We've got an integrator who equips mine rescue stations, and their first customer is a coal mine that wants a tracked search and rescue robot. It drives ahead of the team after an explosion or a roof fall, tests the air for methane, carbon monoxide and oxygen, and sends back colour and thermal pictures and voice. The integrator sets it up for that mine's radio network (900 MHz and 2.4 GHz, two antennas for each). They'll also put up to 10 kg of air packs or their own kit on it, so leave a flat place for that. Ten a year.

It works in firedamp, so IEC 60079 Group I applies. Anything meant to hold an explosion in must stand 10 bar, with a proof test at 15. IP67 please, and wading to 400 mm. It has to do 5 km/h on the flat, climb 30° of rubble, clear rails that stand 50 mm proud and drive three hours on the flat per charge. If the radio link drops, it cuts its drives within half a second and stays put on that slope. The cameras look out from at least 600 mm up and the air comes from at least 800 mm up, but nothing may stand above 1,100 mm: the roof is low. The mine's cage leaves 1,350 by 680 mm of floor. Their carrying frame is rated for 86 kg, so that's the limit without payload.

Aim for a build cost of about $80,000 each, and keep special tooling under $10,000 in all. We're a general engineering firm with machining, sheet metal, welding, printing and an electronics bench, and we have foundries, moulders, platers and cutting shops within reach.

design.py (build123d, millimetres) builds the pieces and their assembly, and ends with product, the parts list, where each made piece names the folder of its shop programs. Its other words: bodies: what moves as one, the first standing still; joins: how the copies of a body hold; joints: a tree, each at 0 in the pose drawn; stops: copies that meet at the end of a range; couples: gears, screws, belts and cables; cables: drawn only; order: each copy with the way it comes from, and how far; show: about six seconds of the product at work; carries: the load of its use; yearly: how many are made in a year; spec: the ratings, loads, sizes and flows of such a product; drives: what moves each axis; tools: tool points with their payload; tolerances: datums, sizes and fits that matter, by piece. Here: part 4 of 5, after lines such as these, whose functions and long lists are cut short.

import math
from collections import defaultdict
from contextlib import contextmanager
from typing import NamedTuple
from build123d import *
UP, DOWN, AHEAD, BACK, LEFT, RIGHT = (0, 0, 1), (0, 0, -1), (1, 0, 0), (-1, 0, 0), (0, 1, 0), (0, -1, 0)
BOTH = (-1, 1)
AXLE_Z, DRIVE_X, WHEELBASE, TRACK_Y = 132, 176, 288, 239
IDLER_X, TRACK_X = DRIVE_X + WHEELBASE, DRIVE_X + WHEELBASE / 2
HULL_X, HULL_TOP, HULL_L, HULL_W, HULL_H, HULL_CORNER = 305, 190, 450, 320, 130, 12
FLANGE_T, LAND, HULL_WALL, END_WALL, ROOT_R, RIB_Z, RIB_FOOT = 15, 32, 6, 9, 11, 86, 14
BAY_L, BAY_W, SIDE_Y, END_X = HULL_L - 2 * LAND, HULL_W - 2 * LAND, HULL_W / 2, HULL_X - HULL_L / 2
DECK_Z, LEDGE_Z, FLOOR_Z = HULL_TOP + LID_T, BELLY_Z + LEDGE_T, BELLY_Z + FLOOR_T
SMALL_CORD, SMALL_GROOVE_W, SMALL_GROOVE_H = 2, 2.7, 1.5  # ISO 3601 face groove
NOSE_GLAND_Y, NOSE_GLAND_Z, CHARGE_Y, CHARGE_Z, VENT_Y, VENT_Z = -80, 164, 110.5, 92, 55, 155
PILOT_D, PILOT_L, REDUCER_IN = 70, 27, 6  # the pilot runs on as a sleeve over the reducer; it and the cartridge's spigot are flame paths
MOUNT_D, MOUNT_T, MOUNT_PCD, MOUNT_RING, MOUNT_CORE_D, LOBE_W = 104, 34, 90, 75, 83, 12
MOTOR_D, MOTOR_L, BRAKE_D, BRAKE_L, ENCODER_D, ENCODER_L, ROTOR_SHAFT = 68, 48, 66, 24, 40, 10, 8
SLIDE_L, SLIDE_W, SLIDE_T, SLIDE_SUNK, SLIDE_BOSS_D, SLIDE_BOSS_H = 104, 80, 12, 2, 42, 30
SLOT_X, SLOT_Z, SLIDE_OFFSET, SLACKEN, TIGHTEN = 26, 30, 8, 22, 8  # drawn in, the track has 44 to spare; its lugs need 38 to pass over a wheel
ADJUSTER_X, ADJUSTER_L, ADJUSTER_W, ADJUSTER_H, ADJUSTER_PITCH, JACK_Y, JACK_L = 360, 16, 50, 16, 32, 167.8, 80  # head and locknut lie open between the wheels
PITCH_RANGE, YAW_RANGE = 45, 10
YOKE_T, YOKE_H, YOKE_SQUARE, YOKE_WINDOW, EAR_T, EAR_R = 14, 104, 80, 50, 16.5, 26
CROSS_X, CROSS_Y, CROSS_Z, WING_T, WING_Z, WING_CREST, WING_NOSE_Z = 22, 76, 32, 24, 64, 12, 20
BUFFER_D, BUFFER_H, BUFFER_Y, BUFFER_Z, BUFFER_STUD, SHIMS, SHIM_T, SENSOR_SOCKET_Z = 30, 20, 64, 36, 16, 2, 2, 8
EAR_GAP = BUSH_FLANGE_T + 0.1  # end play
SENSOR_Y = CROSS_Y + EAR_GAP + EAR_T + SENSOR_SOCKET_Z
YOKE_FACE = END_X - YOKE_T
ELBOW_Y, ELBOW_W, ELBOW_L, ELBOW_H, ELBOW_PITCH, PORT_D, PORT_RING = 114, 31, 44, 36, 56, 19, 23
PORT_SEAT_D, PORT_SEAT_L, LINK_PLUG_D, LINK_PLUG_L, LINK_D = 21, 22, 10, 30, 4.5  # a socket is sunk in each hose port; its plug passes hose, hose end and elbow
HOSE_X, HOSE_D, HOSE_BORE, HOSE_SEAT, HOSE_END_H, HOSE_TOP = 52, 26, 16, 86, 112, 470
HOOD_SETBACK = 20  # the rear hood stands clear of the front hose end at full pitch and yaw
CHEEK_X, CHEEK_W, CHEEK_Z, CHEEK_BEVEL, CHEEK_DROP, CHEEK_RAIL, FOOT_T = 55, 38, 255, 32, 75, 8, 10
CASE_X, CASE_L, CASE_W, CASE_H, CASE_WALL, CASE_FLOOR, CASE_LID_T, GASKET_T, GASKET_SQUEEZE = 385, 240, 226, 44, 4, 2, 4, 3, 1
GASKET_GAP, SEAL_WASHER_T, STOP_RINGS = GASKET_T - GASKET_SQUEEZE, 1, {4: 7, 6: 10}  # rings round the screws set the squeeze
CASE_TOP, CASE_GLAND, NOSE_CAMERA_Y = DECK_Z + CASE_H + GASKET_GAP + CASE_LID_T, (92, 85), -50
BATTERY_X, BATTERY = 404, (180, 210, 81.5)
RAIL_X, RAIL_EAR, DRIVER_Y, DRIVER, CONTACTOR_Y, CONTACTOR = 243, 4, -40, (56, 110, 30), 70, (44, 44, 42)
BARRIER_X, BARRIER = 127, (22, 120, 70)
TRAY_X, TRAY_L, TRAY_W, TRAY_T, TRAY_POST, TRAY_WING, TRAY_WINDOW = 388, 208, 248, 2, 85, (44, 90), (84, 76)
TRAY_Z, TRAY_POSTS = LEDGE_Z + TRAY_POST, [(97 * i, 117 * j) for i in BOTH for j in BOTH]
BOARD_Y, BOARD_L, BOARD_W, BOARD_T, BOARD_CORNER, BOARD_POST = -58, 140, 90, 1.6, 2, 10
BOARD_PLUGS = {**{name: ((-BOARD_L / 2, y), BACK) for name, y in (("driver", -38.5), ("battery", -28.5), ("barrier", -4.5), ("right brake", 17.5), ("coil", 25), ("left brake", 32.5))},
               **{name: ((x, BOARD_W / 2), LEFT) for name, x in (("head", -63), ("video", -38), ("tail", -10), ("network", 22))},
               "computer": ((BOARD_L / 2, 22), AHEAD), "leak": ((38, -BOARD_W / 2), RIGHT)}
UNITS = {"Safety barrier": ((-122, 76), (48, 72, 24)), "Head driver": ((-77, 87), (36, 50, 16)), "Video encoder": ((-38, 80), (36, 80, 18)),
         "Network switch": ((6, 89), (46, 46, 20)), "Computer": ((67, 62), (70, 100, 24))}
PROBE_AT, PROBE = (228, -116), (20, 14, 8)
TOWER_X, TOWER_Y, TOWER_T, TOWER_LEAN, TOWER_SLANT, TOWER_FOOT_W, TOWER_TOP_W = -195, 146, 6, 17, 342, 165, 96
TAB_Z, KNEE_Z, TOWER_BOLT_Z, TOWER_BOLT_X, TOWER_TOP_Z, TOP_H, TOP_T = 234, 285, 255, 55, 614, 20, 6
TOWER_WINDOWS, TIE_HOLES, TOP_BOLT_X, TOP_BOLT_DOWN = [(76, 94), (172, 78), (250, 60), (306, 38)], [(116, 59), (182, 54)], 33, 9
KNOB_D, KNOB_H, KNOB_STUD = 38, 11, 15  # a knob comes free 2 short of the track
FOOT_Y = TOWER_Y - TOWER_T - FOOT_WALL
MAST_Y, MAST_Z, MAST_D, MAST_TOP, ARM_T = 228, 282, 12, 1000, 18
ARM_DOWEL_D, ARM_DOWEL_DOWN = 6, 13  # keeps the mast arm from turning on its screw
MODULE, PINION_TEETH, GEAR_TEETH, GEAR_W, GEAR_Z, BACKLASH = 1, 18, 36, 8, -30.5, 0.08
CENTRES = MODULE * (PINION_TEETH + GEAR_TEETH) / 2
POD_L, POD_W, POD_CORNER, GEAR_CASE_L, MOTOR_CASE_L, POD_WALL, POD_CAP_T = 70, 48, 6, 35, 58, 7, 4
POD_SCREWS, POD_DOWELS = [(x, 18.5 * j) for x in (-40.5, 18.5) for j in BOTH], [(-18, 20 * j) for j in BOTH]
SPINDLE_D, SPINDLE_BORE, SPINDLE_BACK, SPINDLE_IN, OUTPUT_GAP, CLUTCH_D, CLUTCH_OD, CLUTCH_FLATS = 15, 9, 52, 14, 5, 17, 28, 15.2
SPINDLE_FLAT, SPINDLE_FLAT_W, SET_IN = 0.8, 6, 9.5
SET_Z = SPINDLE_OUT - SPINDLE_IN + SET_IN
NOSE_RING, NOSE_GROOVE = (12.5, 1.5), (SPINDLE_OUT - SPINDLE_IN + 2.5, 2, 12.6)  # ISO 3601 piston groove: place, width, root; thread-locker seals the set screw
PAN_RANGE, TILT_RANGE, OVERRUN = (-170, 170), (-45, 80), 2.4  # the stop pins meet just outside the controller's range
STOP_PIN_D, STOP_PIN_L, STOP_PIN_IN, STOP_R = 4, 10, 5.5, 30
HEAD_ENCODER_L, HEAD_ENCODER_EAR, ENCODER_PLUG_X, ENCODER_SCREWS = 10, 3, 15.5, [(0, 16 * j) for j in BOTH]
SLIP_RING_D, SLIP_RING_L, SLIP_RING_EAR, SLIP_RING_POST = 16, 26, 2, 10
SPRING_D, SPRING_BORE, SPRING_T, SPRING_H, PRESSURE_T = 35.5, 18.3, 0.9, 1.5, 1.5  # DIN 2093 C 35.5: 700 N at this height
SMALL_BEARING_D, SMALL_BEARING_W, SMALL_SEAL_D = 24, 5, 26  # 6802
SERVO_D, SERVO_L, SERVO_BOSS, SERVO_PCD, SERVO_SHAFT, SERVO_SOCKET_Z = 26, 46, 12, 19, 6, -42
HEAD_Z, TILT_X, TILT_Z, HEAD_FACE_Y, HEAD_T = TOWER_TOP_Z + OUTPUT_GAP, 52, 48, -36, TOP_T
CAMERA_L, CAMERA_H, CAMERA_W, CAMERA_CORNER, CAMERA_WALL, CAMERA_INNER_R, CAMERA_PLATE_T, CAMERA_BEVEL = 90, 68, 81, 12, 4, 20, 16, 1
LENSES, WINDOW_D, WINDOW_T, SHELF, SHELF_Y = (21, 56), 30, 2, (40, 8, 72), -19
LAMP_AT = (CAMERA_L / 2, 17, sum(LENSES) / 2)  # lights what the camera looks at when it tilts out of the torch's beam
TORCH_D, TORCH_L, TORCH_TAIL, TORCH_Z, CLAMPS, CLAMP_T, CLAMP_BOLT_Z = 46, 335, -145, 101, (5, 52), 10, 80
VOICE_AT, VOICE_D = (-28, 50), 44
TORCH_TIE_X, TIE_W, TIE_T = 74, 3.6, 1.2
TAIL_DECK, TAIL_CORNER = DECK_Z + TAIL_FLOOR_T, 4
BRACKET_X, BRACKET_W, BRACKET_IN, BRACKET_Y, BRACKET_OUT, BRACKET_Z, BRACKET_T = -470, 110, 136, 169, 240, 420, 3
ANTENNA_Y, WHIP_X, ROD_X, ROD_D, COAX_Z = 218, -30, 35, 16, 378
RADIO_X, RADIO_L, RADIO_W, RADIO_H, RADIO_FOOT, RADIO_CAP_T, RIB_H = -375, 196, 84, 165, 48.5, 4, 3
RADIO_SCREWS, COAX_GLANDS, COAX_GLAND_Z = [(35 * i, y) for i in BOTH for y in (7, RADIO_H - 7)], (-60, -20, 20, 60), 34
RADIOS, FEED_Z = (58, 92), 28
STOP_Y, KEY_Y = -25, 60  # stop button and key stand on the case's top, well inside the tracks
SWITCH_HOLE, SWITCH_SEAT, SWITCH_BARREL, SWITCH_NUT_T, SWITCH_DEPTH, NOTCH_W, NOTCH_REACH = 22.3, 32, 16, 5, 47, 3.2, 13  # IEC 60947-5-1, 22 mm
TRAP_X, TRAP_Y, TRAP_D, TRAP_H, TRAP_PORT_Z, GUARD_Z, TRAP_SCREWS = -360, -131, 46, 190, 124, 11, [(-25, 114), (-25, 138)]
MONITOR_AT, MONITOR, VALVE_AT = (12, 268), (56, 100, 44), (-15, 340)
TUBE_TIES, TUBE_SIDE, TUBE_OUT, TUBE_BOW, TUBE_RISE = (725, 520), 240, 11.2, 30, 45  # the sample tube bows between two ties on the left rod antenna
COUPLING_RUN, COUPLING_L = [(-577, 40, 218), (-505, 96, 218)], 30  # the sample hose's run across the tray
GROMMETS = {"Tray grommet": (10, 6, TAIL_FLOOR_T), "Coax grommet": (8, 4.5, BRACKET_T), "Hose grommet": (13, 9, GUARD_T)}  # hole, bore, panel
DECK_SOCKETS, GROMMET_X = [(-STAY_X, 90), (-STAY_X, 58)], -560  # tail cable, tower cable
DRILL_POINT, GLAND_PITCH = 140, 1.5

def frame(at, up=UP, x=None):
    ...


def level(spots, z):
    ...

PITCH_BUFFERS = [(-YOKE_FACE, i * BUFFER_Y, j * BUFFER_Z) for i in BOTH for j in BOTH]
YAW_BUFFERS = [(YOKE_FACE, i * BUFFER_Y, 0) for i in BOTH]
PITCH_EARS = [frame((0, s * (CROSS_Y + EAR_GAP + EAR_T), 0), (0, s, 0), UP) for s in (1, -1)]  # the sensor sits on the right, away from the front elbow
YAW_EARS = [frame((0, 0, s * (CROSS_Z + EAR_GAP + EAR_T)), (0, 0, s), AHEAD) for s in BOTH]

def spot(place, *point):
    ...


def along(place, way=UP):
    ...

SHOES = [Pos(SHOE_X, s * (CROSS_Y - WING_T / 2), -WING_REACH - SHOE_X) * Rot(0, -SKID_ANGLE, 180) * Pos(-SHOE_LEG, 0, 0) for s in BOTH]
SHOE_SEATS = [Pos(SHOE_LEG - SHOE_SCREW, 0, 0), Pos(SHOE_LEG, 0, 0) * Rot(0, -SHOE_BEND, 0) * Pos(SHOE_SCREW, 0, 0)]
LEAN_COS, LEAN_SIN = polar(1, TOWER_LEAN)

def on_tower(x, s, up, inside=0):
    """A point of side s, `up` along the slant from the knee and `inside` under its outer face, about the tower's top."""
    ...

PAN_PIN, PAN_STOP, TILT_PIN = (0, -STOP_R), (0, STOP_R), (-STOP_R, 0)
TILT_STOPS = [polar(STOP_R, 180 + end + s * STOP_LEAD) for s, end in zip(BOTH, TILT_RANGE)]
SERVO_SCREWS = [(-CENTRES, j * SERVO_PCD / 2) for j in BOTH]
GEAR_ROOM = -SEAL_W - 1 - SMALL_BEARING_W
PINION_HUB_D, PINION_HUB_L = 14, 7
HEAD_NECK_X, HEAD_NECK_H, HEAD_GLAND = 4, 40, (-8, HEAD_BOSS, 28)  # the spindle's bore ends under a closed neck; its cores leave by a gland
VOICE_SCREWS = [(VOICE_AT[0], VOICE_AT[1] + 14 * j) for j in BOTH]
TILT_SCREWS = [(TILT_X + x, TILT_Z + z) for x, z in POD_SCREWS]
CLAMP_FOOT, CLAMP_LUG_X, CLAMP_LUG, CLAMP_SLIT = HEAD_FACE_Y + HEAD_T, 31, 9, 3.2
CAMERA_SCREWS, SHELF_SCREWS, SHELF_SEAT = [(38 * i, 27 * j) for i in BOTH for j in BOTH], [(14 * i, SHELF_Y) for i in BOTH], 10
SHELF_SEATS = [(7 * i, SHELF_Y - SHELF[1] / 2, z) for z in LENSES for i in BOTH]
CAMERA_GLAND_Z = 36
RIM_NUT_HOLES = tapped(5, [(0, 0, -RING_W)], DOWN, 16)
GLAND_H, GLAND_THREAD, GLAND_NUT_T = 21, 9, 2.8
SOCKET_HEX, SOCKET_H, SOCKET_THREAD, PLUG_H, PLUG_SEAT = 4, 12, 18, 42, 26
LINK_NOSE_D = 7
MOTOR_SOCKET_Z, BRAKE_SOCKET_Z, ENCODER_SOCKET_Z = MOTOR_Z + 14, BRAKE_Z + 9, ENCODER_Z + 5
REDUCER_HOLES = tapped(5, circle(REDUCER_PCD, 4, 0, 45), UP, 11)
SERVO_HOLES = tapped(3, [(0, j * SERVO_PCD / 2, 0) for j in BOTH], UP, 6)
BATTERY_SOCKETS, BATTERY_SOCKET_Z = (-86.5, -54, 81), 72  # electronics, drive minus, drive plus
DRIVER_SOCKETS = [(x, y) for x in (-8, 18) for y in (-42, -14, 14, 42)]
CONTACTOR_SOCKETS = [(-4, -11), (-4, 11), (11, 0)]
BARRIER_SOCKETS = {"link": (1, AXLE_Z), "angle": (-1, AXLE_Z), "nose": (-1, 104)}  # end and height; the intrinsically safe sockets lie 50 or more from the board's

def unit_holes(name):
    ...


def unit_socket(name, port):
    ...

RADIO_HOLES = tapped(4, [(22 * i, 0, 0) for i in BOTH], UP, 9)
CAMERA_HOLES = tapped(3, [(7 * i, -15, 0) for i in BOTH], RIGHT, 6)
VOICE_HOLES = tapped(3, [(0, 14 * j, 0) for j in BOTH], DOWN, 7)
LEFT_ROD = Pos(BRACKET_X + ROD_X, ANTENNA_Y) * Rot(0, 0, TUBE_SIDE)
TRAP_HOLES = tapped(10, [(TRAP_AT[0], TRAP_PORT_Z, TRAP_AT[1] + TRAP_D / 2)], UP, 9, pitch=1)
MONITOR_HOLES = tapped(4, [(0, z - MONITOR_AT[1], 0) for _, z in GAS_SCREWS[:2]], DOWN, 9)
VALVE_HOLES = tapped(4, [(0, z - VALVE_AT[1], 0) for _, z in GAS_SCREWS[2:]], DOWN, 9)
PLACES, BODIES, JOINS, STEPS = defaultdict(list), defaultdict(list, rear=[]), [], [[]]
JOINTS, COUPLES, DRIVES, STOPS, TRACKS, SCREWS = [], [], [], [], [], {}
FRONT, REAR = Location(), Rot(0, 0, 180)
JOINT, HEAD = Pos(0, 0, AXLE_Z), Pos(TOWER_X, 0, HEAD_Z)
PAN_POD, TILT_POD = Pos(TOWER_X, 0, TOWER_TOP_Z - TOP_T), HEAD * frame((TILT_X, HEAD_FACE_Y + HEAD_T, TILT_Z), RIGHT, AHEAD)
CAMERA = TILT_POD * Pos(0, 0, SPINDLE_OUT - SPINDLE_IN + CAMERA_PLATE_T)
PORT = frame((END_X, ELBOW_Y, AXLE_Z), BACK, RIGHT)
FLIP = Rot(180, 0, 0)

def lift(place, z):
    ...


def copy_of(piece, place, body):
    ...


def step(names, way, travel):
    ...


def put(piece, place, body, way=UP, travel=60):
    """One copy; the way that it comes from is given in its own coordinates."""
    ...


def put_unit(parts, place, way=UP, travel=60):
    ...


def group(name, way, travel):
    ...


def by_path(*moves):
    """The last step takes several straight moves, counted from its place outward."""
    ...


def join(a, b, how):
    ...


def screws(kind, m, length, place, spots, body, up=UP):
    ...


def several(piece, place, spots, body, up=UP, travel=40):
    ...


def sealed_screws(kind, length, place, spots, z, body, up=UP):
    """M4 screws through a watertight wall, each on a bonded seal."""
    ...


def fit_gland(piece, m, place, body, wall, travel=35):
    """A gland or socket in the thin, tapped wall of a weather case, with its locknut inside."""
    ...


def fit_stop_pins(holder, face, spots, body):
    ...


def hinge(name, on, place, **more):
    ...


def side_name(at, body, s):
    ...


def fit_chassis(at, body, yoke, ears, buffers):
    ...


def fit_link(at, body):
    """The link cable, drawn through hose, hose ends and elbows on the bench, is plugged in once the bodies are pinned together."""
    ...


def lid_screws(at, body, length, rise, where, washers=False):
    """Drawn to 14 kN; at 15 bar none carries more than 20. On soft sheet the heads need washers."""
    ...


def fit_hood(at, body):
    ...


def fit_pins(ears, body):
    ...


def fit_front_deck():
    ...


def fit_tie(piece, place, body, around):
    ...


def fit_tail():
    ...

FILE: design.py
def fit_module(pod, body, moves):
    """The pan or the tilt module: gearmotor, 2:1 spur stage, slip clutch, hollow spindle and encoder. Pan has a slip ring too."""
    pinion, wall = f"{moves} pinion", lift(pod, -GEAR_CASE_L)
    motor, turn = wall * Pos(-CENTRES, 0, -POD_WALL), Rot(0, 0, 90)
    case = put("Motor case", wall, body)
    drive = step([copy_of("Head motor", motor, body), copy_of("Head motor shaft", motor * turn, pinion)], along(pod, DOWN), 100)
    screws("Cap", 3, 12, wall, level(SERVO_SCREWS, 0), body)
    seat = pod * Pos(-CENTRES, 0, GEAR_Z) * turn
    small = put("Head pinion", seat, pinion)
    screws("Set", 3, 4, seat, [(SERVO_SHAFT / 2 + 3.5, 0, GEAR_W + PINION_HUB_L / 2)], pinion, AHEAD)
    rings = [("Head bearing inner", moves), ("Head bearing outer", body)]
    with group(f"{moves} spindle", along(pod), 60):
        spindle = put("Spindle", pod * turn, moves)
        put("Friction washer", lift(pod, GEAR_Z - 1), moves, UP, 70)
        large = put("Head gear", lift(pod, GEAR_Z), moves, UP, 70)
        for piece, z in (("Friction washer", 0), ("Pressure washer", 1), ("Disc spring", 1 + PRESSURE_T), ("Ring nut", 1 + PRESSURE_T + SPRING_H)):
            put(piece, lift(pod, GEAR_Z + GEAR_W + z) * turn, moves)
        floating, fixed = [put_unit(rings, lift(pod, z), way) for z, way in ((-GEAR_CASE_L - SMALL_BEARING_W, DOWN), (GEAR_ROOM, UP))]
        for inner, _ in (floating, fixed):
            join(inner, spindle, "press")
    back = lift(wall, -POD_WALL) * FLIP
    join(put_unit([("Head encoder ring", moves), ("Head encoder", body)], back, UP, 70)[0], spindle, "glue")
    if moves == "pan":
        several("Slip ring spacer", back, level(ENCODER_SCREWS, HEAD_ENCODER_EAR), body, UP, 70)
        capsule = lift(back, HEAD_ENCODER_EAR + SLIP_RING_POST)
        join(put_unit([("Slip ring rotor", moves), ("Slip ring case", body)], capsule, UP, 70)[0], spindle, "glue")
        screws("Cap", 3, 20, capsule, level(ENCODER_SCREWS, SLIP_RING_EAR), body)
    else:
        screws("Cap", 3, 8, back, level(ENCODER_SCREWS, HEAD_ENCODER_EAR), body)
    for dowel in several("Module dowel", wall, level(POD_DOWELS, -5), body):
        join(dowel, case, "press")
    cover = put("Gear case", pod, body, UP, 70)
    join(fixed[1], cover, "press")
    join(put("Spindle seal", pod * FLIP, body, DOWN), cover, "press")
    put("Spindle O-ring", lift(pod, NOSE_GROOVE[0] + NOSE_GROOVE[1] / 2), moves, UP, 20)
    cap = lift(wall, -MOTOR_CASE_L) * FLIP
    with group(f"{moves} module cap", along(cap), 60):
        put("Module cap", cap, body)
        fit_gland("Bulkhead socket", 16, lift(cap, POD_CAP_T), body, POD_CAP_T)
    screws("Cap", 4, 70, cap, level(POD_SCREWS, POD_CAP_T), body)
    hinge(pinion, body, motor)
    COUPLES.append({"follows": pinion, "drive": moves, "ratio": -GEAR_TEETH / PINION_TEETH, "between": [small, large]})
    DRIVES.append({"joint": moves, "by": drive, "rated": 3, "peak": 4, "speed": 45})  # 1.6 N m x 2 x 0.95; the clutch slips at 4


def fit_camera_box():
    fit_stop_pins(put("Camera plate", CAMERA, "tilt"), lift(CAMERA, -CAMERA_PLATE_T) * FLIP, [TILT_PIN], "tilt")
    put("Camera shelf", CAMERA, "tilt")
    sealed_screws("Cap", 16, CAMERA, SHELF_SCREWS, SHELF_SEAT - CAMERA_PLATE_T, "tilt", DOWN)
    for piece, z in zip(("Thermal camera", "Colour camera"), LENSES):
        put(piece, lift(CAMERA, z), "tilt", LEFT)
    screws("Cap", 3, 12, CAMERA, SHELF_SEATS, "tilt", RIGHT)
    with group("camera case", along(CAMERA), 100):
        case = put("Camera case", CAMERA, "tilt")
        fit_gland("Brass gland", 16, CAMERA * frame((-CAMERA_L / 2, 0, CAMERA_GLAND_Z), BACK, UP), "tilt", CAMERA_WALL, 12)
    screws("Cap", 3, 16, CAMERA, level(CAMERA_SCREWS, 6 - CAMERA_PLATE_T), "tilt", DOWN)
    for piece, z in zip(("Germanium window", "Glass window"), LENSES):
        join(put(piece, CAMERA * frame((CAMERA_L / 2 - WINDOW_T, 0, z), AHEAD), "tilt"), case, "glue")
    put("Camera lamp", CAMERA * frame(LAMP_AT, AHEAD), "tilt")


def fit_head():
    bracket = put("Head bracket", HEAD, "pan")
    fit_stop_pins(bracket, HEAD * Pos(*PAN_PIN) * FLIP, [(0, 0)], "pan")
    fit_stop_pins(bracket, lift(TILT_POD, HEAD_T), TILT_STOPS, "pan")
    put("Gland M16", HEAD * frame(HEAD_GLAND, LEFT, UP), "pan")
    put("Voice unit", HEAD * frame((VOICE_AT[0], HEAD_FACE_Y, VOICE_AT[1]), RIGHT, AHEAD), "pan")
    screws("Cap", 3, 12, HEAD, [(x, HEAD_FACE_Y + HEAD_T, z) for x, z in VOICE_SCREWS], "pan", LEFT)
    with group("tilt module", LEFT, 80):
        fit_module(TILT_POD, "pan", "tilt")
    seats = [HEAD * frame((x, 0, TORCH_Z), AHEAD, LEFT) for x in CLAMPS]
    clamps = [put("Torch clamp", seat, "pan", LEFT) for seat in seats]
    screws("Countersunk", 4, 16, HEAD, [(x, HEAD_FACE_Y, z) for x, z in TILT_SCREWS + [(x, CLAMP_BOLT_Z) for x in CLAMPS]], "pan", RIGHT)
    torch = put_unit([("Torch barrel", "pan"), ("Torch cap", "pan"), ("Torch button", "pan")], HEAD * frame((TORCH_TAIL, 0, TORCH_Z), AHEAD), DOWN, 220)
    for clamp, seat in zip(clamps, seats):
        screws("Cap", 4, 18, seat, [(CLAMP_LUG_X, CLAMP_LUG, 0)], "pan", LEFT)
        join(clamp, torch[0], "clamp")
    fit_tie("Cable tie", HEAD * frame((TORCH_TIE_X, 0, TORCH_Z), AHEAD, UP), "pan", torch[0])
    with group("camera box", RIGHT, 40):
        fit_camera_box()
    screws("Set", 5, 12, TILT_POD, [(0, SPINDLE_D / 2 - SPINDLE_FLAT + 12, SET_Z)], "tilt", LEFT)


def fit_tower():
    lid_screws(REAR, "rear", 25, 0, lambda x, side: not side and x < HULL_X)
    for s in BOTH:
        put("Tower foot", frame((TOWER_X, s * FOOT_Y, DECK_Z), (0, s, 0), (-s, 0, 0)), "rear", LEFT)
    lid_screws(REAR, "rear", 35, FOOT_T, lambda x, side: side and x < HULL_X)
    fit_hood(REAR * Pos(HOOD_SETBACK, 0, 0), "rear")
    with group("tower", UP, 100):
        with group("pan module", UP, 0):
            fit_module(PAN_POD, "rear", "pan")
        top = Pos(TOWER_X, 0, TOWER_TOP_Z)
        fit_stop_pins(put("Tower top", top, "rear"), top, [PAN_STOP], "rear")
        screws("Countersunk", 4, 16, top, level(POD_SCREWS, 0), "rear")
        for s in BOTH:
            put("Tower side", frame((TOWER_X, s * TOWER_Y, TAB_Z), (0, -s, 0), UP), "rear", DOWN)
            screws("Button", 5, 16, top, [on_tower(i * TOP_BOLT_X, s, TOWER_SLANT - TOP_BOLT_DOWN) for i in BOTH], "rear", (0, s * LEAN_COS, LEAN_SIN))
    for s in BOTH:
        put("Tower knob", frame((TOWER_X - TOWER_BOLT_X, s * TOWER_Y, TOWER_BOLT_Z), (0, s, 0)), "rear")
        by_path((0, s * (KNOB_STUD + 1), 0), (0, 0, 100))
    screws("Button", 8, 16, FRONT, [(TOWER_X + TOWER_BOLT_X, -TOWER_Y, TOWER_BOLT_Z)], "rear", RIGHT)
    arm = frame((TOWER_X + TOWER_BOLT_X, TOWER_Y, TOWER_BOLT_Z), AHEAD, LEFT)
    with group("mast arm", LEFT, 60):
        holder = put("Mast arm", arm, "rear")
        join(put("Arm dowel", arm * frame((0.5 - TOWER_T, -ARM_DOWEL_DOWN, 0), AHEAD), "rear", DOWN), holder, "press")
    by_path((0, 7, 0), (0, 0, 100))
    screws("Cap", 8, 30, arm, [(ARM_T - 5, 0, 0)], "rear", AHEAD)
    join(put("Sampling mast", Pos(TOWER_X + TOWER_BOLT_X, MAST_Y, MAST_Z), "rear"), holder, "glue")  # epoxy
    with group("head", UP, 50):
        fit_head()
    screws("Set", 5, 12, PAN_POD, [(0, SPINDLE_D / 2 - SPINDLE_FLAT + 12, SET_Z)], "pan", LEFT)
    for k, place in enumerate(PLACES["Bulkhead socket"], 1):
        put("Cable plug", place, "pan" if f"Bulkhead socket-{k}" in BODIES["pan"] else "rear", UP, 200 if k <= len(DECK_SOCKETS) else 20)
    for joint, ends, pin, stops in (("pan", PAN_RANGE, 2, (1, 1)), ("tilt", TILT_RANGE, 5, (3, 4))):
        for s, end, stop in zip(BOTH, ends, stops):
            STOPS.append({"joint": joint, "at": end + s * OVERRUN, "between": [f"Stop pin-{pin}", f"Stop pin-{stop}"]})


def fit_tracks():
    for k, (at, body, s) in enumerate((at, body, s) for at, body in ((REAR, "rear"), (FRONT, "front")) for s in BOTH):
        name = side_name(at, body, s)
        track, band = [copy_of(piece, at * frame((TRACK_X, s * TRACK_Y, AXLE_Z), RIGHT, AHEAD), body) for piece in ("Track", "Cord band")]
        join(track, band, "overmould")
        # The rubber is moulded round the band. With the idler drawn in, the finished track is laid round the drive wheel and lifted over the idler
        STEPS[-1] += [{"group": f"{name} track", "steps": [{"put": [band]}, {"put": [track], "in_place": "poured"}]}, {"put": [f"@{name} track"], "in_place": "wound"}]
        wall = at * frame((0, 0, AXLE_Z), (0, s, 0), AHEAD)
        with group(f"{name} jack screw", along(wall, BACK), JACK_L):  # it tensions the track; then the slide's screws are tightened through the idler disc
            screws("Hexagon", 8, JACK_L, wall, [(IDLER_X + SLIDE_OFFSET - SLIDE_L / 2 - JACK_L, 0, JACK_Y)], body, BACK)
            put("Locknut M8", wall * frame((ADJUSTER_X - ADJUSTER_L / 2, 0, JACK_Y), BACK), body, DOWN, JACK_L)
        COUPLES.append({"follows": f"{name} idler", "drive": f"{name} drive", "between": [f"Cog ring-{2 * k + 2}", f"Cog ring-{2 * k + 1}"], "belt": track})
        TRACKS.append(f"{name} drive")


def fit_robot():
    # Pitch and yaw have no drive or holder: the ground and the tracks' pull move them between their buffers
    hinge("pitch", "rear", JOINT * frame((0, 0, 0), RIGHT), moves="cross", range=[-PITCH_RANGE, PITCH_RANGE], holds_by="load")
    hinge("yaw", "cross", JOINT, moves="front", range=[-YAW_RANGE, YAW_RANGE], holds_by="load")
    hinge("pan", "rear", PAN_POD, range=PAN_RANGE)
    hinge("tilt", "pan", TILT_POD, range=TILT_RANGE)
    fit_chassis(REAR, "rear", "Pitch yoke", PITCH_EARS, PITCH_BUFFERS)
    with group("cross block", AHEAD, 90):
        cross, shoes = put("Cross block", JOINT, "cross"), [put("Skid shoe", JOINT * shoe, "cross", DOWN) for shoe in SHOES]
        for seat in [shoe * seat for shoe in SHOES for seat in SHOE_SEATS]:
            screws("Countersunk", 5, 16, JOINT * seat, [(0, 0, 0)], "cross", DOWN)
    fit_pins([JOINT * ear for ear in PITCH_EARS], "rear")
    with group("front body", AHEAD, 150):
        fit_chassis(FRONT, "front", "Yaw yoke", YAW_EARS, YAW_BUFFERS)
        fit_front_deck()
    fit_pins([JOINT * ear for ear in YAW_EARS], "front")
    for joint, angle, piece, buffer in (("pitch", -PITCH_RANGE, shoes[0], 1), ("pitch", PITCH_RANGE, cross, 2), ("yaw", -YAW_RANGE, cross, 5), ("yaw", YAW_RANGE, cross, 6)):
        STOPS.append({"joint": joint, "at": angle, "between": [piece, f"Stop buffer-{buffer}"]})
    fit_link(REAR, "rear")
    fit_link(FRONT, "front")
    fit_tail()
    fit_tracks()
    fit_tower()


fit_robot()


# ---------------------------------------------------------------- cables and hoses

CABLES = []
JACKET, RED, BLUE, PALE = "black rubber", "red plastic", "blue plastic", "#b9bcbc plastic"


def run(body, place, *corners):
    return [(body, Vector(spot(place, *p))) for p in corners]


def cable(d, finish, corners, radius=0):
    """A cable along its corners, each rounded to three diameters, or to `radius` where the legs have room."""
    points = [p for _, p in corners]
    ways = [(b - a).normalized() for a, b in zip(points, points[1:])]
    turns = [0] + [math.tan(math.radians(a.get_angle(b) / 2)) for a, b in zip(ways, ways[1:])] + [0]
    room = [(b - a).length / max(s + t, 1e-6) for a, b, s, t in zip(points, points[1:], turns, turns[1:])]
    through = [(*corners[0], ways[0])]
    for k, (body, p) in enumerate(corners[1:-1], 1):
        back = turns[k] * min(radius or 3.1 * d, room[k - 1], room[k])
        through += [(body, p - ways[k - 1] * back, ways[k - 1]), (body, p + ways[k] * back, ways[k])]
    through.append((*corners[-1], ways[-1]))
    kept = through[:1] + [b for a, b in zip(through, through[1:]) if (b[1] - a[1]).length > 0.5]
    CABLES.append({"d": d, "finish": finish, "through": [[body, [round(v, 2) for v in p], [round(v, 3) for v in way]] for body, p, way in kept]})


def down_into(x, y, top, over):
    """The last two corners of a lead that is plugged into a socket from above."""
    return (x, y, over), (x, y, top - 5)


def driver_socket(k, over):
    return down_into(RAIL_X + DRIVER_SOCKETS[k][0], DRIVER_Y + DRIVER_SOCKETS[k][1], LEDGE_Z + DRIVER[2], over)


def contactor_socket(k, over):
    return down_into(RAIL_X + CONTACTOR_SOCKETS[k][0], CONTACTOR_Y + CONTACTOR_SOCKETS[k][1], LEDGE_Z + CONTACTOR[2], over)


def side_socket(at, up, out, depth):
    return [tuple(a + u * length for a, u in zip(at, up)) for length in (out, -depth)]


def board_plug(name, out=0):
    (x, y), up = BOARD_PLUGS[name]
    return side_socket((TRAY_X + x, BOARD_Y + y, PLUG_Z), up, out, 1)


def unit_plug(name, port, out=0):
    (x, y), hole = UNITS[name][0], unit_socket(name, port)
    return side_socket(spot(Pos(TRAY_X + x, y, TRAY_Z + TRAY_T), *hole.at), hole.up, out, hole.depth)


def battery_plug(k, out):
    return side_socket((BATTERY_X - BATTERY[0] / 2, BATTERY_SOCKETS[k], FLOOR_Z + BATTERY_SOCKET_Z), BACK, out, 5)[::-1]


def barrier_plug(port, y):
    s, z = BARRIER_SOCKETS[port]
    return (BARRIER_X, y, z), (BARRIER_X, s * (BARRIER[1] / 2 - 5), z)


PLUG_Z, OVER_Z = TRAY_Z + TRAY_T + BOARD_POST + BOARD_T + 3, AXLE_Z + 38
NOSE_X, NOSE_LANE, LOOP_Z = HULL_X + BAY_L / 2, -109.5, HULL_TOP - 11.5


def wire_hull(at, body):
    def lead(d, finish, *corners):
        cable(d, finish, run(body, at, *corners))

    def from_motor(s, z, d, depth, out):
        return side_socket((DRIVE_X + d / 2, s * (SIDE_Y - REDUCER_IN + z), AXLE_Z), AHEAD, out, depth)[::-1]
    high = FLOOR_Z + BATTERY_SOCKET_Z
    lead(6, RED, battery_plug(2, 0)[0], *contactor_socket(1, high))
    lead(6, RED, *contactor_socket(0, high + 8)[::-1], *driver_socket(7, high + 8))
    lead(6, JACKET, battery_plug(1, 0)[0], *driver_socket(5, high))
    lead(4, RED, *battery_plug(0, 32), *board_plug("battery", 46))
    inlet = [(x, y, CHARGE_Z) for x, y, _ in battery_plug(2, 15)]
    lead(4, RED, *inlet, (inlet[1][0], CHARGE_Y, CHARGE_Z), (NOSE_X, CHARGE_Y, CHARGE_Z))
    plug, drop = board_plug("coil", 50)[::-1]
    lead(3, JACKET, plug, drop, (*drop[:2], AXLE_Z - 2), (drop[0], 30, AXLE_Z - 2), *contactor_socket(2, AXLE_Z - 2))
    lead(3, JACKET, *board_plug("leak", BOARD_Y - BOARD_W / 2 - PROBE_AT[1])[::-1], *down_into(*PROBE_AT, LEDGE_Z + PROBE[2], PLUG_Z))
    lead(3, JACKET, board_plug("head")[1], unit_plug("Head driver", "power")[1])
    lead(3, JACKET, *board_plug("driver", 62)[::-1], *driver_socket(0, high))
    lead(9, JACKET, from_motor(-1, MOTOR_SOCKET_Z, MOTOR_D, 4, 0)[0], *driver_socket(1, AXLE_Z))
    lead(9, JACKET, *from_motor(1, MOTOR_SOCKET_Z, MOTOR_D, 4, 24), *driver_socket(3, AXLE_Z))
    lead(3, JACKET, *from_motor(-1, ENCODER_SOCKET_Z, ENCODER_D, 5, 24), *driver_socket(2, AXLE_Z - 14))
    lead(3, JACKET, *from_motor(1, ENCODER_SOCKET_Z, ENCODER_D, 5, 24), (RAIL_X - 16, -14, AXLE_Z), *driver_socket(6, AXLE_Z - 8))
    plug = board_plug("barrier")[1]
    lead(6, JACKET, plug, (BARRIER_X, plug[1], OVER_Z), *down_into(BARRIER_X, 0, LEDGE_Z + BARRIER[2], OVER_Z))
    lead(LINK_D, BLUE, (END_X + PORT_SEAT_L + GLAND_THREAD - 3, ELBOW_Y, AXLE_Z), *barrier_plug("link", ELBOW_Y))
    for s, name in ((-1, "right brake"), (1, "left brake")):
        start, bend = from_motor(s, BRAKE_SOCKET_Z, BRAKE_D, 5, 12)
        low = [(*p[:2], PLUG_Z - 8) for p in (bend, board_plug(name, 66)[0], board_plug(name, 16)[0])]  # under the lid's collar
        lead(3, JACKET, start, bend, *low, *board_plug(name, 3))


def nose_lead(at, body, out):
    """A screened lead from the link barrier along the wall and out through the nose."""
    lane = [(BARRIER_X, NOSE_LANE, OVER_Z), (NOSE_X - 32, NOSE_LANE, NOSE_GLAND_Z)]
    return run(body, at, *barrier_plug("nose", NOSE_LANE)[::-1], *lane, *[(NOSE_X + x, NOSE_GLAND_Y, NOSE_GLAND_Z) for x in (-12, END_WALL - GLAND_THREAD, END_WALL + GLAND_H, out)])


def wire_joint():
    mouth = AXLE_Z + ELBOW_H / 2 + HOSE_SEAT
    rise = [(HOSE_X, ELBOW_Y, mouth), (HOSE_X, ELBOW_Y, mouth + HOSE_END_H - HOSE_SEAT)]
    bow = [(-HOSE_X, -ELBOW_Y, 285), (-40, -112, 425), (-45, 100, HOSE_TOP)]
    cable(HOSE_D, JACKET, run("rear", REAR, *rise) + run("rear", FRONT, *bow) + run("front", FRONT, (HOSE_X, ELBOW_Y, 320), *rise[::-1]), 200)
    arch = CABLES[-1]["through"]
    elbow = [spot(PORT, 0, 0, SOCKET_HEX + LINK_PLUG_L - PORT_SEAT_L - 5), (HOSE_X, ELBOW_Y, AXLE_Z), rise[0]]
    cable(LINK_D, BLUE, run("rear", REAR, *elbow))
    cable(LINK_D, BLUE, run("front", FRONT, *elbow[::-1]))
    front = CABLES.pop()["through"]
    CABLES[-1]["through"] += arch[1:-1] + front  # the link cable runs on inside the hose, where 80 of slack lie in waves
    inside = barrier_plug("angle", -SENSOR_Y)
    over = AXLE_Z + CROSS_Z + EAR_GAP + EAR_T + SENSOR_SOCKET_Z
    ear, yoke, top = CROSS_Y + EAR_GAP + EAR_T / 2, YOKE_FACE + YOKE_T / 2, AXLE_Z + YOKE_H / 2 + 4
    across = [(0, SENSOR_Y, AXLE_Z + 10), (0, SENSOR_Y, AXLE_Z + 34), (26, ear, AXLE_Z + 36), (48, ear, top), (yoke, ear, top), (yoke, -SENSOR_Y, top), (58, -SENSOR_Y, AXLE_Z)]
    cable(4, JACKET, run("rear", REAR, *across, *inside))
    cable(4, JACKET, run("front", FRONT, (10, 0, over), (58, 0, over), (58, -SENSOR_Y, over), (58, -SENSOR_Y, AXLE_Z), *inside))


def wire_tray():
    def lead(d, *corners):
        cable(d, JACKET, run("rear", REAR, *corners))

    def patch(start, end, y, rise):
        (_, a), (_, b), z = start, end, TRAY_Z + TRAY_T + rise
        lead(3, a, (a[0], y, z), (b[0], y, z), b)
    lead(3, board_plug("network")[1], unit_plug("Network switch", "power")[1])
    lead(3, board_plug("video")[1], unit_plug("Video encoder", "power")[1])
    lead(3, *board_plug("computer", 20)[::-1], unit_plug("Computer", "power")[1])
    lead(3, unit_plug("Network switch", "computer")[1], *unit_plug("Computer", "net", 24))
    patch(unit_plug("Video encoder", "net"), unit_plug("Network switch", "video"), 26, 14)
    patch(unit_plug("Head driver", "out"), unit_plug("Safety barrier", "head"), 33, 16)
    patch(unit_plug("Video encoder", "out"), unit_plug("Safety barrier", "video"), 31, 20)
    patch(board_plug("tail"), unit_plug("Safety barrier", "power"), 21, 8)
    for port, y in (("radio 1", 31), ("radio 2", 26)):
        patch(unit_plug("Network switch", port), unit_plug("Safety barrier", port), y, 6)
    for (x, y), port, out in zip(DECK_SOCKETS, ("tail", "tower"), (98, 84)):  # service loops over the gearmotors let the lid rise 200
        bend, plug = unit_plug("Safety barrier", port, out)
        lead(6, (-x, -y, DECK_Z), (-x, -y, LOOP_Z), (bend[0], -y, LOOP_Z), (bend[0], -34, LOOP_Z), (bend[0], 0, OVER_Z - 3), bend, plug)
    x, y, z = CASE_X + CASE_GLAND[0], CASE_GLAND[1], DECK_Z + CASE_H / 2 + 2
    loop = [(565, -135, 225), (510, -150, 305), (500, -77, 345), (500, 14, 330), (x, y, 305), (x, y, CASE_TOP + GLAND_H), (x, y, CASE_TOP - GLAND_THREAD),
            (x, y, z - 9), (x - 40, 40, z), (x - 40, NOSE_CAMERA_Y, z), (CASE_X + CASE_L / 2 - 30, NOSE_CAMERA_Y, z)]
    *inside, gland, out = nose_lead(FRONT, "front", 60)
    cable(6.5, JACKET, [*inside, gland])
    cable(6.5, JACKET, [gland, out] + run("front", FRONT, *loop), 90)
    outside = CABLES.pop()["through"]
    CABLES[-1]["through"] += outside[1:]

def wire_head():
    x, y = DECK_SOCKETS[1]
    cap, back = -GEAR_CASE_L - MOTOR_CASE_L - POD_CAP_T, -GEAR_CASE_L - POD_WALL
    capsule, low = back - HEAD_ENCODER_EAR - SLIP_RING_POST, back + SERVO_SOCKET_Z
    climb = [(x, y, DECK_Z + PLUG_SEAT), (x, y, 278), (TOWER_X + 20, 95, 300), (TOWER_X + 32, 65, 405), (TOWER_X, 0, 435)]
    cable(9, JACKET, run("rear", FRONT, *climb) + run("rear", PAN_POD, (0, 0, cap - PLUG_SEAT)))  # 23 cores; it doesn't move
    cable(5, JACKET, run("rear", PAN_POD, (0, 0, cap), (0, 0, capsule - SLIP_RING_L + 5)))
    # The slip ring's 17 cores turn with the spindle; a jacket covers them from the gland to the tilt module's plug
    gland_x, gland_y, gland_z = HEAD_GLAND
    cable(4, JACKET, run("pan", PAN_POD, (0, 0, capsule + 4)) + run("pan", HEAD, (-1, -1.5, 10), (gland_x + 3, -1.5, gland_z), (gland_x, gland_y - GLAND_THREAD, gland_z)))
    plug = spot(HEAD.inverse() * TILT_POD, 0, 0, cap - PLUG_SEAT)
    bow = plug[1] + PLUG_H
    cable(8, JACKET, run("pan", HEAD, (gland_x, gland_y - GLAND_THREAD, gland_z), (gland_x, bow, gland_z), (TILT_X, bow, TILT_Z), plug))
    # 11 loose stranded cores, with a plug that passes the spindle's bore, take the tilt: 63 degrees each way from the middle of its range
    cable(4, JACKET, run("pan", TILT_POD, (0, 0, cap)) + run("tilt", CAMERA, (0, 0, LENSES[0] - 9)))
    for pod, body in ((PAN_POD, "rear"), (TILT_POD, "pan")):
        cable(2, RED, run(body, pod, (-3.5, 0, cap), (-3.5, 0, low), (SERVO_D / 2 - 5 - CENTRES, 0, low)))
        cable(2, JACKET, run(body, pod, (3.5, 0, cap), (3.5, 0, low), (ENCODER_PLUG_X, 0, low), (ENCODER_PLUG_X, 0, back - HEAD_ENCODER_L + 5)))
    cable(3, JACKET, run("tilt", CAMERA, *[(x, 8, LENSES[k]) for x, k in ((-7, 0), (-24, 0), (-24, 1), (-7, 1))]))
    cable(2, RED, run("tilt", CAMERA, (-7, 8, LENSES[0]), (-20, 8, LENSES[0]), (-20, *LAMP_AT[1:]), (LAMP_AT[0] - 5, *LAMP_AT[1:])))
    # The voice lead hangs in a loop 250 long; full tilt takes 205
    (x, z), out, inlet = VOICE_AT, HEAD_FACE_Y - OUTPUT_GAP - CAMERA_PLATE_T - CAMERA_GLAND_Z, HEAD_FACE_Y - 6
    loop = [(x - 18, out, z), (x - 28, out, z - 73), (x - 70, -62, z - 73), (x - 56, inlet, z), (x - VOICE_D / 2 + 5, inlet, z)]
    cable(5, JACKET, run("tilt", CAMERA, (-7, 0, 28), (-20, 0, 28), (-32, 0, CAMERA_GLAND_Z), (-CAMERA_L / 2 - GLAND_H - 2, 0, CAMERA_GLAND_Z)) + run("pan", HEAD, *loop), 16)


def wire_tail():
    def lead(d, finish, *corners, radius=0):
        cable(d, finish, run("rear", FRONT, *corners), radius)

    def radio_plug(k, i, out):
        return side_socket((RADIO_X + 18 * i, 0, TAIL_DECK + RADIOS[k]), LEFT, out, 5)
    low, feed, contacts = TAIL_DECK + COAX_GLAND_Z, TAIL_DECK + FEED_Z, TAIL_DECK + RADIO_H - SWITCH_DEPTH + 5
    insides = [[(RADIO_X + 24, COAX_GLANDS[0], low), (RADIO_X + 24, 18, low), *radio_plug(0, 1, 18)], [(RADIO_X + 12, COAX_GLANDS[1], low), (RADIO_X + 12, 36, low), *radio_plug(1, 1, 36)],
               [(RADIO_X - 10, COAX_GLANDS[2], low), *radio_plug(1, -1, COAX_GLANDS[2])], [(RADIO_X - 18, COAX_GLANDS[3], low), *radio_plug(0, -1, COAX_GLANDS[3])]]
    for (s, x), y, inside in zip(((-1, ROD_X), (-1, WHIP_X), (1, WHIP_X), (1, ROD_X)), COAX_GLANDS, insides):
        x += BRACKET_X
        lead(4, JACKET, (x, s * ANTENNA_Y, BRACKET_Z - 12), (x, s * ANTENNA_Y, COAX_Z), (x, s * 125, COAX_Z), (x - 14, y + s * 25, 335), (x / 2 - 252, y, low), *inside)
    x, y = DECK_SOCKETS[0]
    split = (RADIO_X, 80, feed)  # the tail cable parts here: switches, and a supply and two Ethernet pairs for each radio
    lead(9, JACKET, (x, y, DECK_Z + PLUG_SEAT), (x, y, 300), (x - 38, 158, 300), (RADIO_X, 158, feed), split)
    lead(4, JACKET, split, (RADIO_X, KEY_Y, feed), (RADIO_X, KEY_Y, contacts))
    lead(4, RED, *[(RADIO_X, y, contacts - drop) for y, drop in ((KEY_Y, 0), (KEY_Y, 13), (STOP_Y, 13), (STOP_Y, 0))])
    for k, out in ((0, 14), (1, 28)):
        lead(4, RED, split, (RADIO_X, out, feed), *radio_plug(k, 0, out))
    gas_y, monitor_x, valve_x, valve_y = BRACKET_Y - BRACKET_T - MONITOR[2] / 2, BRACKET_X + MONITOR_AT[0], BRACKET_X + VALVE_AT[0], BRACKET_Y - BRACKET_T - 16
    cable(5, JACKET, nose_lead(REAR, "rear", -GROMMET_X - NOSE_X) + run("rear", FRONT, (GROMMET_X, -NOSE_GLAND_Y, 235), (-525, gas_y, 235), (monitor_x - MONITOR[0] / 2, gas_y, 235)))
    # Sampled air: a tube from high on the mast, tied to the left rod antenna, water trap, needle valve, monitor
    mast_x, port_y, port_z = TOWER_X + TOWER_BOLT_X, TRAP_Y - TRAP_D / 2 - 9, TAIL_DECK + TRAP_PORT_Z
    tied = [spot(LEFT_ROD, TUBE_OUT, s * k * TUBE_BOW, z - k * TUBE_RISE) for s, z in zip(BOTH, TUBE_TIES) for k in BOTH]
    lead(6, PALE, (mast_x - MAST_D / 2, MAST_Y, MAST_TOP - 60), (-290, 220, 900), *tied, (-385, 115, 458), (-365, 30, 395),
         (-285, -85, 460), (-240, -145, 400), (-275, port_y, port_z), (TRAP_X + 20, port_y, port_z), radius=120)
    lead(8, "#4a4c50 rubber", (TRAP_X - TRAP_D / 2, TRAP_Y, port_z), (-562, TRAP_Y, port_z), (-574, TRAP_Y, 218), *COUPLING_RUN, (valve_x - 20, valve_y, 270),
         (valve_x - 6, valve_y, 300), (valve_x - 6, valve_y, VALVE_AT[1] - 16), radius=30)
    lead(4, PALE, (valve_x + 20, valve_y, VALVE_AT[1]), (monitor_x + 12, valve_y, VALVE_AT[1]), (monitor_x + 12, valve_y, MONITOR_AT[1] + MONITOR[1] / 2))
    x, y = monitor_x - 20, gas_y - MONITOR[2] / 2  # the monitor's drying tube hangs in a coil
    lead(3, PALE, (x, y, 252), (x, 100, 252), (-498, 62, 230), (-535, 42, 230), (-545, 60, 256), (-505, 78, 276), (x, 100, 284), (x, y, 284), radius=25)


wire_hull(REAR, "rear")
wire_hull(FRONT, "front")
wire_joint()
wire_tray()
wire_head()
wire_tail()


# ---------------------------------------------------------------- parts list

def made(material, finish, *names):
    return {name: {"folder": name.lower().replace(" ", "_"), "material": material, "finish": finish} for name in names}


def bought(name, finish, material, grams, threads=None, **more):
    return {"bought": name, "finish": finish, "material": material, "grams": grams, **({"threads": threads} if threads else {}), **more}


def female(holes):
    return [{"male": False, "d": h.d, "pitch": h.pitch, "from": [a - u * h.seat[1] for a, u in zip(h.at, h.up)], "to": [a - u * h.depth for a, u in zip(h.at, h.up)]} for h in holes if h.kind == "tap"]


def thread(d, pitch, z0, z1, male=True):
    return [{"male": male, "d": d, "pitch": pitch, "from": [0, 0, z0], "to": [0, 0, z1]}]


ALU, SHEET, HARD_ALU, STEEL = "aluminium 6061-T6", "aluminium 5052-H32", "aluminium 7075-T6", "steel C45"
BRIGHT, GREY, BLACK, STAINLESS = "aluminium", "#8b9094 paint", "#2a2a2c paint", "stainless steel"
GEARMOTOR = "brushless gear motor 24 V 300 W 4000 rpm with planetary reducer 30:1, spring-applied brake 2 N m and incremental encoder"
HEAD_MOTOR = "coreless planetary gear motor 26 mm, 24 V, 200:1, 15 rpm, 1.6 N m"
HEAD_ENCODER = "hollow absolute magnetic encoder, bore 15, 14 bit, 5 V"
SLIP_RING = "capsule slip ring 16 x 26 with flange, 18 ways of 1 A, gold contacts for video"
TORCH, STOP_BUTTON = "sealed flameproof LED torch 46 x 335 with its own cells", "emergency stop button 22 mm, 40 mm head, twist release, 2 NC, IP67"
KEY_SWITCH = "panel key switch 22 mm, 2 positions, maintained, 2 NO, IP67"
STRAP, VALVE = "ratchet strap 28 mm with steel bolt-on end plates", "needle valve with sample filter, G1/8"
STANDARDS = {"Cap": "ISO4762", "Button": "ISO7380", "Countersunk": "ISO10642", "Hexagon": "ISO4017", "Set": "ISO4026"}
GRADES = {("Cap", 8): " A4-80", ("Cap", 16): " A4-100"}  # ISO 3506, for the lids: they yield at 22 and 125 kN; all other screws are A2-70

PIECES = {
    **made(ALU, BRIGHT, "Hull", "Front lid", "Rear lid", "Cheek", "Motor flange", "Cartridge", "Idler slide", "Idler spacer", "Adjuster block", "Hose elbow", "Case post",
           "Tower foot", "Tower top", "Mast arm", "Gear case", "Motor case", "Head bracket", "Torch clamp", "Camera plate", "Camera case", "Camera shelf", "Crossbar", "Tail spacer"),
    **made(ALU, "#74777a paint", "Drive disc", "Idler disc"),
    **made(ALU, BLACK, "Payload case", "Idler cap", "Radio case"),
    **made(HARD_ALU, BRIGHT, "Pitch yoke", "Yaw yoke", "Cross block"),
    **made(SHEET, BRIGHT, "Tower side", "Left bracket", "Right bracket", "Guard plate", "Case lid", "Pin cover", "Module cap", "Board tray", "Battery strap"),
    **made(SHEET, GREY, "Hood"),
    **made(SHEET, BLACK, "Tail wall", "Tail floor", "Radio cap", "Switch cap"),
    **made("stainless steel 420", STAINLESS, "Drive shaft", "Idler axle", "Joint pin", "Spindle"),
    **made("stainless steel 303", STAINLESS, "Head pinion"),
    **made("phosphor bronze", "bronze", "Flame bush", "Head gear"),
    **made("brass C360", "brass", "Hub washer"),
    **made("HDPE", "#3c3c3e plastic", "Cog ring", "Track guide"),
    **made("PP", "#3c3c3e plastic", "Belly plate"),  # antistatic, carbon-filled polypropylene copolymer sheet
    **made("rubber NR", "#34322f rubber", "Track"),
    **made("foam", "black foam", "Case gasket", "Battery pad", "Radio gasket"),  # closed-cell EPDM sponge
    **made("stainless steel 304", STAINLESS, "Pressure washer", "Skid shoe"),
    **made("FR4", "green", "Power board"),
    "Reducer case": bought(GEARMOTOR, "blackened steel", STEEL, 520, female(REDUCER_HOLES)),
    "Reducer carrier": bought(GEARMOTOR, "steel", STEEL, 260),
    "Reducer sun": bought(GEARMOTOR, "steel", STEEL, 25),
    "Motor housing": bought(GEARMOTOR, "black paint", ALU, 170),
    "Motor stator": bought(GEARMOTOR, "copper", "laminated steel, copper windings", 400),
    "Motor rotor": bought(GEARMOTOR, "nickel", "steel with neodymium magnets", 180),
    "Brake magnet": bought(GEARMOTOR, "zinc steel", "mild steel S235", 300),
    "Brake disc": bought(GEARMOTOR, "black plastic", "aluminium disc with linings", 35),
    "Motor encoder": bought(GEARMOTOR, "black plastic", "PA6", 15),
    "Encoder disc": bought(GEARMOTOR, "steel", STEEL, 8),
    "Head motor": bought(HEAD_MOTOR, "steel", STEEL, 125, female(SERVO_HOLES)),
    "Head motor shaft": bought(HEAD_MOTOR, "steel", STEEL, 7),
    "Head encoder": bought(HEAD_ENCODER, "black plastic", "PA6", 6),
    "Head encoder ring": bought(HEAD_ENCODER, "blackened steel", "mild steel S235", 8),
    "Slip ring case": bought(SLIP_RING, "black plastic", "PA6", 9),
    "Slip ring rotor": bought(SLIP_RING, "black plastic", "PA6", 4),
    "Slip ring spacer": bought("aluminium round spacer M3 x 10, plain, outside 5", BRIGHT, ALU, 0.3),
    **{f"{size} bearing {side}": {"bought": f"BEARING {number}"} for size, number in (("Wheel", 6205), ("Head", 6802)) for side in ("inner", "outer")},
    "Drive shaft seal": bought("rotary shaft seal 25 x 40 x 7, type AS, nbr, stainless garter", "black rubber", "rubber", 12),
    "Idler seal": bought("rotary shaft seal 30 x 52 x 7, type AS, nbr", "black rubber", "rubber", 20),
    "Spindle seal": bought("rotary shaft seal 15 x 26 x 7, type AS, nbr", "black rubber", "rubber", 5),
    "Flange seal": {"bought": f"ORING {MOUNT_RING}x{SMALL_CORD}"},
    "Elbow seal": {"bought": f"ORING {PORT_RING}x{SMALL_CORD}"},
    "Spindle O-ring": {"bought": f"ORING {NOSE_RING[0]}x{NOSE_RING[1]}"},
    "Lid seal": bought("O-ring 420 x 3.53, NBR 70", "black rubber", "rubber NBR", 16),
    "Stub key": bought("parallel key DIN6885 A 5 x 5 x 22, steel C45", "bright steel", STEEL, 4.1),
    "Hub key": bought("parallel key DIN6885 AB 6 x 6 x 25, steel C45", "bright steel", STEEL, 6.9),
    "Rim nut": bought("aluminium sleeve nut M5 x 60, barrel 8, flat head 14, hexagon socket 4", BRIGHT, ALU, 8, female(RIM_NUT_HOLES)),
    "Circlip": bought("shaft circlip DIN 471 25 x 1.2, groove 23.9 x 1.3", "blackened steel", "spring steel", 1.8, flexible=True),
    "Joint bush": bought("flanged sintered bush 25 x 32 x 20, flange 39 x 3.5", "bronze", "sintered bronze", 50),
    "Cord band": bought("endless woven aramid band 1280 x 120 x 1, dipped for bonding, punched, 250 N/mm", "#34322f plastic", "aramid laminate", 180),
    "Hub shim": bought("stainless shim washer DIN 988 22 x 30 x 1", STAINLESS, "stainless spring steel 301", 2.5),
    "Bonded seal": bought("bonded sealing washer M4, 4.5 x 7 x 1, steel ring with NBR lip", STAINLESS, "stainless steel 304", 0.2),
    **{f"Stop ring M{m}": bought(f"spacer washer for M{m}, {d} x {GASKET_GAP}", BRIGHT, ALU, 0.2) for m, d in STOP_RINGS.items()},
    **{f"Gland nut M{m}": bought(f"brass locknut M{m} x 1.5", "nickel", "brass", grams, thread(m, GLAND_PITCH, 0, GLAND_NUT_T, False)) for m, grams in ((12, 1.5), (16, 2.2))},
    "Charge socket": bought("flameproof keyed charging socket M12, potted, 30 V 8 A, with screw cap, IP68", "nickel", "brass", 18, thread(12, GLAND_PITCH, 0, -GLAND_THREAD)),
    "Bulkhead socket": bought("flameproof bulkhead socket M16 x 1.5, potted, keyed, 24 poles of 1 A, IP68", "nickel", "brass", 24,
                              thread(16, GLAND_PITCH, 0, -GLAND_THREAD) + thread(SOCKET_THREAD, 0.75, SOCKET_HEX, SOCKET_H)),
    "Cable plug": bought("keyed circular plug, 24 poles, cable 8 to 9 mm, IP68", "nickel", "brass", 32, thread(SOCKET_THREAD, 0.75, SOCKET_HEX, SOCKET_H + 1, False)),
    "Line bushing": bought("flameproof bulkhead socket M12 x 1.5, potted, keyed, 8 poles, IP68", "nickel", "brass", 14,
                           thread(12, GLAND_PITCH, 0, -GLAND_THREAD) + thread(LINK_NOSE_D, 0.5, SOCKET_HEX, SOCKET_H)),
    "Link plug": bought("keyed miniature circular plug, 8 poles, cable 4.5 mm, IP68", "nickel", "brass", 9, thread(LINK_NOSE_D, 0.5, 0, SOCKET_H - SOCKET_HEX, False)),
    "Pillar seal": bought("bonded sealing washer M16, 16.7 x 30 x 2, steel ring with NBR lip", STAINLESS, "stainless steel 304", 7),
    "Relief vent": bought("flameproof relief vent M16 x 1.5 with sintered flame arrester, opens at 0.1 bar, IP68", STAINLESS, "stainless steel 316", 45, thread(16, GLAND_PITCH, 0, -GLAND_THREAD)),
    "Leak probe": bought("leak probe with two electrodes, 5 V", "black plastic", "PA6", 4),
    "Stop buffer": bought("polyurethane stop buffer 30 x 20, 90 Shore A, 6 kN, one stud M8 x 16", "black rubber", "TPU", 36, thread(8, 1.25, 0, -BUFFER_STUD)),
    "Buffer shim": bought("large washer ISO 7093 8.4 x 24 x 2", STAINLESS, "stainless steel 304", 6.3),
    **{name: bought(f"rubber grommet, hole {hole}, bore {bore}, panel {t}", "black rubber", "rubber", 0.6) for name, (hole, bore, t) in GROMMETS.items()},
    "Guide sleeve": bought("flanged compression limiter sleeve for M6, 10 x 25", BRIGHT, ALU, 3.5),
    "Angle sensor": bought("sealed absolute magnetic angle sensor, 5 V, IP68", "black plastic", "PA6", 25),
    "Sensor magnet": bought("position magnet in a plastic carrier with a 6 mm hexagon plug, 6.25 over its crush ribs", "black plastic", "PA6", 2),
    "Yoke dowel": {"bought": "ISO2338 8x20"},
    "Arm dowel": {"bought": "ISO2338 6x20"},
    "Module dowel": {"bought": "ISO2338 3x10"},
    "Stop pin": {"bought": f"ISO2338 {STOP_PIN_D}x{STOP_PIN_L}", "finish": STAINLESS},
    "Friction washer": bought("clutch friction washer 17 x 28 x 1", "brown plastic", "phenolic laminate", 0.6),
    "Disc spring": bought("disc spring washer DIN 2093 C 35.5 x 18.3 x 0.9, free height 2.05", "blackened steel", "spring steel", 5),
    "Ring nut": bought("self-locking ring nut M17 x 1", "steel", STEEL, 14, thread(CLUTCH_D, 1, 0, 5, False)),
    "Hose end": bought("swaged swivel conduit end M20 x 1.5 for a 26 mm hose", "zinc steel", "stainless steel 316", 190, thread(20, GLAND_PITCH, 0, -9)),
    "Gland M12": bought("flameproof cable gland M12 x 1.5, thread 9 long, cable 3 to 6.5 mm, IP68", "nickel", "brass", 16, thread(12, GLAND_PITCH, 0, -GLAND_THREAD)),
    "Gland M16": bought("cable gland M16 x 1.5, thread 9 long, cable 5 to 9 mm, IP68", "nickel", "brass", 26, thread(16, GLAND_PITCH, 0, -GLAND_THREAD)),
    "Brass gland": bought("unplated cable gland M16 x 1.5, thread 9 long, cable 5 to 9 mm, IP68", "brass", "brass", 30, thread(16, GLAND_PITCH, 0, -GLAND_THREAD)),
    "Battery": bought("LiFePO4 battery pack 25.6 V 25 Ah with protection board (BMS), thermistor, keyed sockets, 80 A drive fuse and 10 A fuses for electronics and charging", "blue plastic", "ABS", 4900),
    "Motor driver": bought("two-channel brushless motor driver 24 V, 2 x 40 A peak, CAN", "black paint", ALU, 230),
    "Contactor": bought("sealed DC contactor 100 A, coil 24 V 3 W", "black plastic", "PA6", 150),
    "Computer": bought("fanless embedded computer 12 V 10 W, JST GH sockets", "dark grey paint", ALU, 220, female(unit_holes("Computer"))),
    "Network switch": bought("embedded Ethernet switch 12 V 2 W, four 100BASE-TX ports on 4-pin JST GH sockets", "grey plastic", "ABS", 40, female(unit_holes("Network switch"))),
    "Video encoder": bought("three-channel video and audio encoder 12 V 3 W", "grey plastic", "ABS", 60, female(unit_holes("Video encoder"))),
    "Head driver": bought("two-channel DC motor driver 24 V, 2 x 2 A, with a separate 12 V logic supply, CAN", "red plastic", "ABS", 40, female(unit_holes("Head driver"))),
    "Safety barrier": bought("potted intrinsic safety barrier [Ex ib] I: three feeds 12 V 0.6 A, two motor channels 0.35 A, two Ethernet isolators, zener-limited signal lines",
                             "#2f6fb0 plastic", "PA6", 140, female(unit_holes("Safety barrier"))),
    "Link barrier": bought("potted, galvanically isolated intrinsic safety barrier [Ex ib] I, supply 20 to 30 V: regulated feeds 12 V 0.4 A and 5 V 30 mA, "
                           "isolators for CAN, two signal pairs and one analogue line, three loop-powered relay channels", "#2f6fb0 plastic", "PA6", 220),
    "Inertial sensor": bought("inertial sensor 12 V 0.5 W, CAN", "orange plastic", "ABS", 45, female(unit_holes("Head driver"))),
    "Radio": bought("intrinsically safe diversity data radio 12 V 4 W, Ethernet", "grey paint", ALU, 150, female(RADIO_HOLES)),
    "Whip antenna": bought("whip antenna 900 MHz, 50 ohm, M16 base", "black plastic", "PA6", 110, thread(16, 1, 0, -12)),
    "Rod antenna": bought("glass-fibre rod antenna 2.4 GHz, 50 ohm, M16 base", "black plastic", "PA6-GF30", 120, thread(16, 1, 0, -12)),
    "Antenna nut": bought("antenna locknut M16 x 1", "nickel", "brass", 6, thread(16, 1, 0, 4, False)),
    "Stop button": bought(STOP_BUTTON, "black plastic", "PA6", 14, thread(22, GLAND_PITCH, 0, 4 - SWITCH_BARREL)),
    "Stop button contacts": bought(STOP_BUTTON, "grey plastic", "PA6", 28),
    "Stop button head": bought(STOP_BUTTON, "red plastic", "PA6", 14),
    "Key switch": bought(KEY_SWITCH, "black plastic", "PA6", 36, thread(22, GLAND_PITCH, -2, 4 - SWITCH_BARREL)),
    "Key switch contacts": bought(KEY_SWITCH, "grey plastic", "PA6", 31),
    "Switch nut": bought("switch fixing nut M22 x 1.5", "grey plastic", "PA6", 3, thread(22, GLAND_PITCH, 0, SWITCH_NUT_T, False)),
    "Colour camera": bought("low-light colour camera 12 V 2 W", "black paint", ALU, 80, female(CAMERA_HOLES)),
    "Thermal camera": bought("thermal camera core 320 x 240, 12 V 1.5 W", "dark grey paint", ALU, 60, female(CAMERA_HOLES)),
    "Camera lamp": bought("LED bolt lamp M8 x 1 with its seal, 12 V 1.5 W, IP68", "clear", ALU, 3, thread(8, 1, 0, -10)),
    "Driving camera": bought("barrel camera M16, 12 V 1 W, IP68", "black paint", ALU, 25, thread(16, GLAND_PITCH, 0, -8)),
    "Glass window": bought("toughened glass window 30 x 2", "clear", "glass", 3.5),
    "Germanium window": bought("germanium window 30 x 2", "blackened steel", "germanium", 7.5),
    "Voice unit": bought("sealed speaker and microphone 8 ohm 2 W", "#1f6b80 plastic", "PC", 55, female(VOICE_HOLES)),
    "Torch barrel": bought(TORCH, "#e6d34e plastic", "PC", 520),
    "Torch cap": bought(TORCH, "black plastic", "PC", 25),
    "Torch button": bought(TORCH, "#e8d8dc plastic", "PC", 3),
    "Tower knob": bought(f"flat lobed knob {KNOB_D} x {KNOB_H}, stud M8 x {KNOB_STUD}", "black plastic", "PA6", 25, thread(8, 1.25, 0, -KNOB_STUD)),
    "Sampling mast": bought("glass-fibre tube 12 x 1.5", "#b9bcbc plastic", "PA6-GF30", 65),
    "Gas monitor": bought("intrinsically safe pumped gas monitor for methane, carbon monoxide and oxygen, 12 V 2 W, IP67", "black plastic", "PC", 300, female(MONITOR_HOLES)),
    "Gas valve": bought(VALVE, "brass", "brass", 130, female(VALVE_HOLES)),
    "Gas valve knob": bought(VALVE, "#2f86a0 plastic", "PA6", 6),
    "Water trap": bought("water trap and dust filter 46 x 190 with bracket", "black plastic", "PA6", 180, female(TRAP_HOLES)),
    "Trap elbow": bought("brass hose elbow M10 x 1", "brass", "brass", 30, thread(10, 1, 0, -7)),
    "Hose coupling": bought("brass push-in coupling for 8 mm hose", "brass", "brass", 18),
    "Cable tie": bought("cable tie 3.6 x 200, trimmed", "black plastic", "PA6", 0.8),
    "Tube tie": bought("cable tie 3.6 x 100, trimmed", "black plastic", "PA6", 0.5),
    "Tail washer": bought("large washer 8.4 x 30 x 1.5", STAINLESS, "stainless steel 304", 7.7),
    "Strap": bought(STRAP, "#e8502a plastic", "polyester webbing", 50),
    "Strap ratchet": bought(STRAP, "blackened steel", "mild steel S235", 140),
    "Hood standoff": bought("aluminium hexagon standoff M4 x 50, stud 7", BRIGHT, ALU, 6, thread(4, 0.7, 0, -7) + thread(4, 0.7, 50, 40, False)),
